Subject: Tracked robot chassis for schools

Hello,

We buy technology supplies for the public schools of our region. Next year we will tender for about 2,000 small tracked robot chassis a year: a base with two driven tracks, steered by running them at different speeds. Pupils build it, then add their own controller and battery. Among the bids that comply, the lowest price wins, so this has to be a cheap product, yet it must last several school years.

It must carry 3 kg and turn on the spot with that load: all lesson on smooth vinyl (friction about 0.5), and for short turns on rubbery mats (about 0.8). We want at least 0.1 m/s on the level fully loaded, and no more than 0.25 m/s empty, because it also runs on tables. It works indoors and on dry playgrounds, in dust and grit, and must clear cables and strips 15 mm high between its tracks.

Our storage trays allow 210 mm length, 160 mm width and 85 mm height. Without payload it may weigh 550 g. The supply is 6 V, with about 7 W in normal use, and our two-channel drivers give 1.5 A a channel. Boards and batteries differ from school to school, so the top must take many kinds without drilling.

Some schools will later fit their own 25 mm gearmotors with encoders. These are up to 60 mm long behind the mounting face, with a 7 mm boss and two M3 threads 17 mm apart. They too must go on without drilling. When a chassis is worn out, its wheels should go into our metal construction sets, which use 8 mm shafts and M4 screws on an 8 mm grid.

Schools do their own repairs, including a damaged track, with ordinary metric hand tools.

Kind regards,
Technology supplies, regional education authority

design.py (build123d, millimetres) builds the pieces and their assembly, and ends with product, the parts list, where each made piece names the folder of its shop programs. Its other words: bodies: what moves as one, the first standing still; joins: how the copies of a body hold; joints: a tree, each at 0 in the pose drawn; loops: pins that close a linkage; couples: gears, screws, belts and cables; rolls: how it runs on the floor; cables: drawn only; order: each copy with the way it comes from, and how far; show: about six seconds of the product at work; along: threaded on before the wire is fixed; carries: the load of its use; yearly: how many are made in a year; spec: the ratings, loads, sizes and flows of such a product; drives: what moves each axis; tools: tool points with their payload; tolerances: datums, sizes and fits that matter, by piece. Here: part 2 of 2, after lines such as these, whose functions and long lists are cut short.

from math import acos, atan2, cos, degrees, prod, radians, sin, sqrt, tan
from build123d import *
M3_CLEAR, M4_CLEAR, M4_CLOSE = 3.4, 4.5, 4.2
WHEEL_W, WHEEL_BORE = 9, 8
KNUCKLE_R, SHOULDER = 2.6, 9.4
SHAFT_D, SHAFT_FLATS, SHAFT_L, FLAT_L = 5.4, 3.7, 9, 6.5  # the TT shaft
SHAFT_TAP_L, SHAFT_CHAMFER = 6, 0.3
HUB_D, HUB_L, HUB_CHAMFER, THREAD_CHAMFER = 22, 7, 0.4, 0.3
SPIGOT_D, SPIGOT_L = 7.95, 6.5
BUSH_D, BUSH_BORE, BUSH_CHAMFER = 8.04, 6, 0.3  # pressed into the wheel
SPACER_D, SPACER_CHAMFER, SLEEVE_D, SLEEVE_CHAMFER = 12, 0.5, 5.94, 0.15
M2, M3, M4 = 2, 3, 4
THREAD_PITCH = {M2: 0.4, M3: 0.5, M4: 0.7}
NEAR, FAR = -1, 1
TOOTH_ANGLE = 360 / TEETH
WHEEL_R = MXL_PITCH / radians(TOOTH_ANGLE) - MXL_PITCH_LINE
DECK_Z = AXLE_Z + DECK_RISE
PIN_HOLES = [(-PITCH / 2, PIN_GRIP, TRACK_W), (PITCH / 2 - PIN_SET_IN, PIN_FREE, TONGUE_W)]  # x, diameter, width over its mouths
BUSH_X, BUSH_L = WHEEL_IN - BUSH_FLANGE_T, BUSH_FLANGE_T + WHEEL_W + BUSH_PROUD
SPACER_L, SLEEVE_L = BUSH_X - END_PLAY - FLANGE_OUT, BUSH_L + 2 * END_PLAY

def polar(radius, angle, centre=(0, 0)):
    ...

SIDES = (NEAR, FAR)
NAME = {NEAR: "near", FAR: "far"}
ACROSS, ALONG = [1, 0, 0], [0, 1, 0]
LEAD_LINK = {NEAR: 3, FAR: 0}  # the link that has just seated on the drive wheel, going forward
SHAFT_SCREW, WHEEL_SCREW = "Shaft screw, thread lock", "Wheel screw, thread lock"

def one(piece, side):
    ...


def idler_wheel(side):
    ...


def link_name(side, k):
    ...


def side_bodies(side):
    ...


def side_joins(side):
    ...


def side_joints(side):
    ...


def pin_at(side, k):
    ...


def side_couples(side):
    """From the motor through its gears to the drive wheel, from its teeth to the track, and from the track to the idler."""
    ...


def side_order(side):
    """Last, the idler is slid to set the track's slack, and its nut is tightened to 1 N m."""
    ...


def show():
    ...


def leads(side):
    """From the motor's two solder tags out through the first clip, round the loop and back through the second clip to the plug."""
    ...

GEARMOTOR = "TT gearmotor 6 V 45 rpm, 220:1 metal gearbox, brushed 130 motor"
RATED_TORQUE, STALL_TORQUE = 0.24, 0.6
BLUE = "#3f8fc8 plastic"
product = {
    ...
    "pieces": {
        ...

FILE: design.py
        "Motor screw": {"bought": "ISO4762 M3x25", "finish": "stainless steel"},
        SHAFT_SCREW: {"bought": "ISO4762 M2x12", "finish": "stainless steel"},
        "Motor nut": {"bought": "ISO10511 M3", "finish": "stainless steel"},
        "Idler nut": {"bought": "ISO10511 M4", "finish": "stainless steel"},
        "Gearmotor case": {"bought": GEARMOTOR, "material": "ABS", "finish": BLUE, "grams": 4.5},
        "Gearmotor cover": {"bought": GEARMOTOR, "material": "ABS", "finish": BLUE, "grams": 4.5},
        "Gear pin": {"bought": GEARMOTOR, "material": "steel", "finish": "steel", "grams": 0.4},
        "Output shaft": {"bought": GEARMOTOR, "material": "steel", "finish": "steel", "grams": 7.8,
                         "threads": [{"male": False, "d": M2, "pitch": THREAD_PITCH[M2], "from": [0, 0, SHAFT_L], "to": [0, 0, SHAFT_L - SHAFT_TAP_L]}]},
        "Third gear": {"bought": GEARMOTOR, "material": "steel", "finish": "steel", "grams": 3.2},
        "Second gear": {"bought": GEARMOTOR, "material": "steel", "finish": "steel", "grams": 4},
        "Crown gear": {"bought": GEARMOTOR, "material": "steel", "finish": "steel", "grams": 2.7},
        "Motor rotor": {"bought": GEARMOTOR, "material": "steel", "finish": "copper", "grams": 7},
        "Motor can": {"bought": GEARMOTOR, "material": "steel", "finish": "zinc steel", "grams": 9},
        "Motor end cap": {"bought": GEARMOTOR, "material": "PA6", "finish": "black plastic", "grams": 1.2},
        "Motor terminal": {"bought": GEARMOTOR, "material": "brass", "finish": "brass", "grams": 0.02},
        "Suppression capacitor": {"bought": "ceramic disc capacitor 100 nF 50 V", "material": "ceramic", "finish": "#c98a3c plastic", "grams": 0.15},
        "Lead clip": {"bought": "self-adhesive cable clip 10 x 10 for two 1.2 mm leads", "material": "PA6", "finish": "white plastic", "grams": 0.25},
        "Motor plug": {"bought": "Molex SL 50-57-9202 plug, 2 ways, 2.54 mm, keyed, 3 A, crimped to the motor's 150 mm leads", "material": "PA6", "finish": "black plastic", "grams": 0.3},
    },
    "bodies": {"frame": ["Deck-1"], **side_bodies(NEAR), **side_bodies(FAR)},
    "joins": side_joins(NEAR) + side_joins(FAR),
    "joints": side_joints(NEAR) + side_joints(FAR),
    "loops": [{"between": [link_name(s, LEAD_LINK[s] - 1), link_name(s, LEAD_LINK[s])], "at": pin_at(s, LEAD_LINK[s]), "axis": ACROSS} for s in SIDES],
    "couples": side_couples(NEAR) + side_couples(FAR),
    # The motor gives 1.9 mN m rated and 4.8 stalled, and its gears pass 58%. Running free, 9900 rpm through 220 to 1 is 45 rpm, or 0.15 m/s.
    # Each track pulls 7.6 N at the rated torque and 19 N stalled.
    "drives": [{"joint": f"{NAME[s]} drive", "by": [one("Motor can", s), one("Motor rotor", s)], "rated": RATED_TORQUE, "peak": STALL_TORQUE, "speed": 270} for s in SIDES],
    "rolls": {"along": [0, -1, 0], "wheels": [pair for s in SIDES for pair in ([f"{NAME[s]} drive", one("Wheel", s)], [f"{NAME[s]} idler", idler_wheel(s)])]},
    # One rail: 6 V, 0.6 A rated and 1.2 A stalled for each motor, from the user's battery, fuse and two-channel bridge driver, which the kit leaves out.
    # Near motor: red and black lead, Motor plug-1, channel A. Far motor: red and black lead, Motor plug-2, channel B.
    # It has no brakes, encoders, sensors or stop button.
    "cables": [*leads(NEAR), *leads(FAR)],
    # On a grippy floor (0.8) a spin takes 0.37 N m and 0.8 A: a short-time duty, which warms the rotor by about 7 K for each half turn.
    "tools": [{"on": "Deck-1", "at": [0, 0, DECK_Z], "payload_kg": 3}],
    "carries": [{"on": ["Deck-1"], "newtons": 30}],
    "spec": {"size": [140, 185, 75], "grams": 450, "volts": 6, "watts": 7,
             "loads": [{"joint": f"{NAME[s]} drive", "newton_metres": STALL_TORQUE} for s in SIDES]},
    "tolerances": {
        "Wheel": {"general": "ISO 2768-mK", "features": [
            {"at": [0, 0, 0], "d": WHEEL_BORE, "size": "H7"}, {"at": list(polar(WHEEL_R, TOOTH_ANGLE / 2)), "size": [-0.25, 0.25]}]},
        "Idler bush": {"general": "ISO 2768-mK", "datums": [[BUSH_D / 2, 0, 0], [BUSH_D / 2, 0, BUSH_L / 2]], "features": [
            {"at": [BUSH_D / 2, 0, BUSH_L / 2], "size": "h7"}, {"at": [0, 0, BUSH_L / 2], "d": BUSH_BORE, "size": "H7"},
            {"at": [(BUSH_D + BUSH_BORE) / 4, 0, BUSH_L], "place": 0.05}]},
        "Idler spacer": {"general": "ISO 2768-mK", "datums": [[BUSH_D / 2, 0, SPACER_L], [SLEEVE_D / 2, 0, SPACER_L + SLEEVE_L / 2]], "features": [
            {"at": [SLEEVE_D / 2, 0, SPACER_L + SLEEVE_L / 2], "size": "h8", "ra": 0.8},
            {"at": [(SLEEVE_D + M4_CLOSE) / 4, 0, SPACER_L + SLEEVE_L], "place": 0.05}]},
        "Track link": {"features": [{"at": [x, (width - KNUCKLE_R) / 2, 0], "d": d, "position": 0.125} for x, d, width in PIN_HOLES]},
        "Hub": {"general": "ISO 2768-mK", "features": [{"at": [SPIGOT_D / 2, 0, HUB_L + SPIGOT_L / 2], "size": "h8"}]},
    },
    "order": [{"put": ["Deck-1"]}, *side_order(NEAR), *side_order(FAR)],
    "show": show(),
}
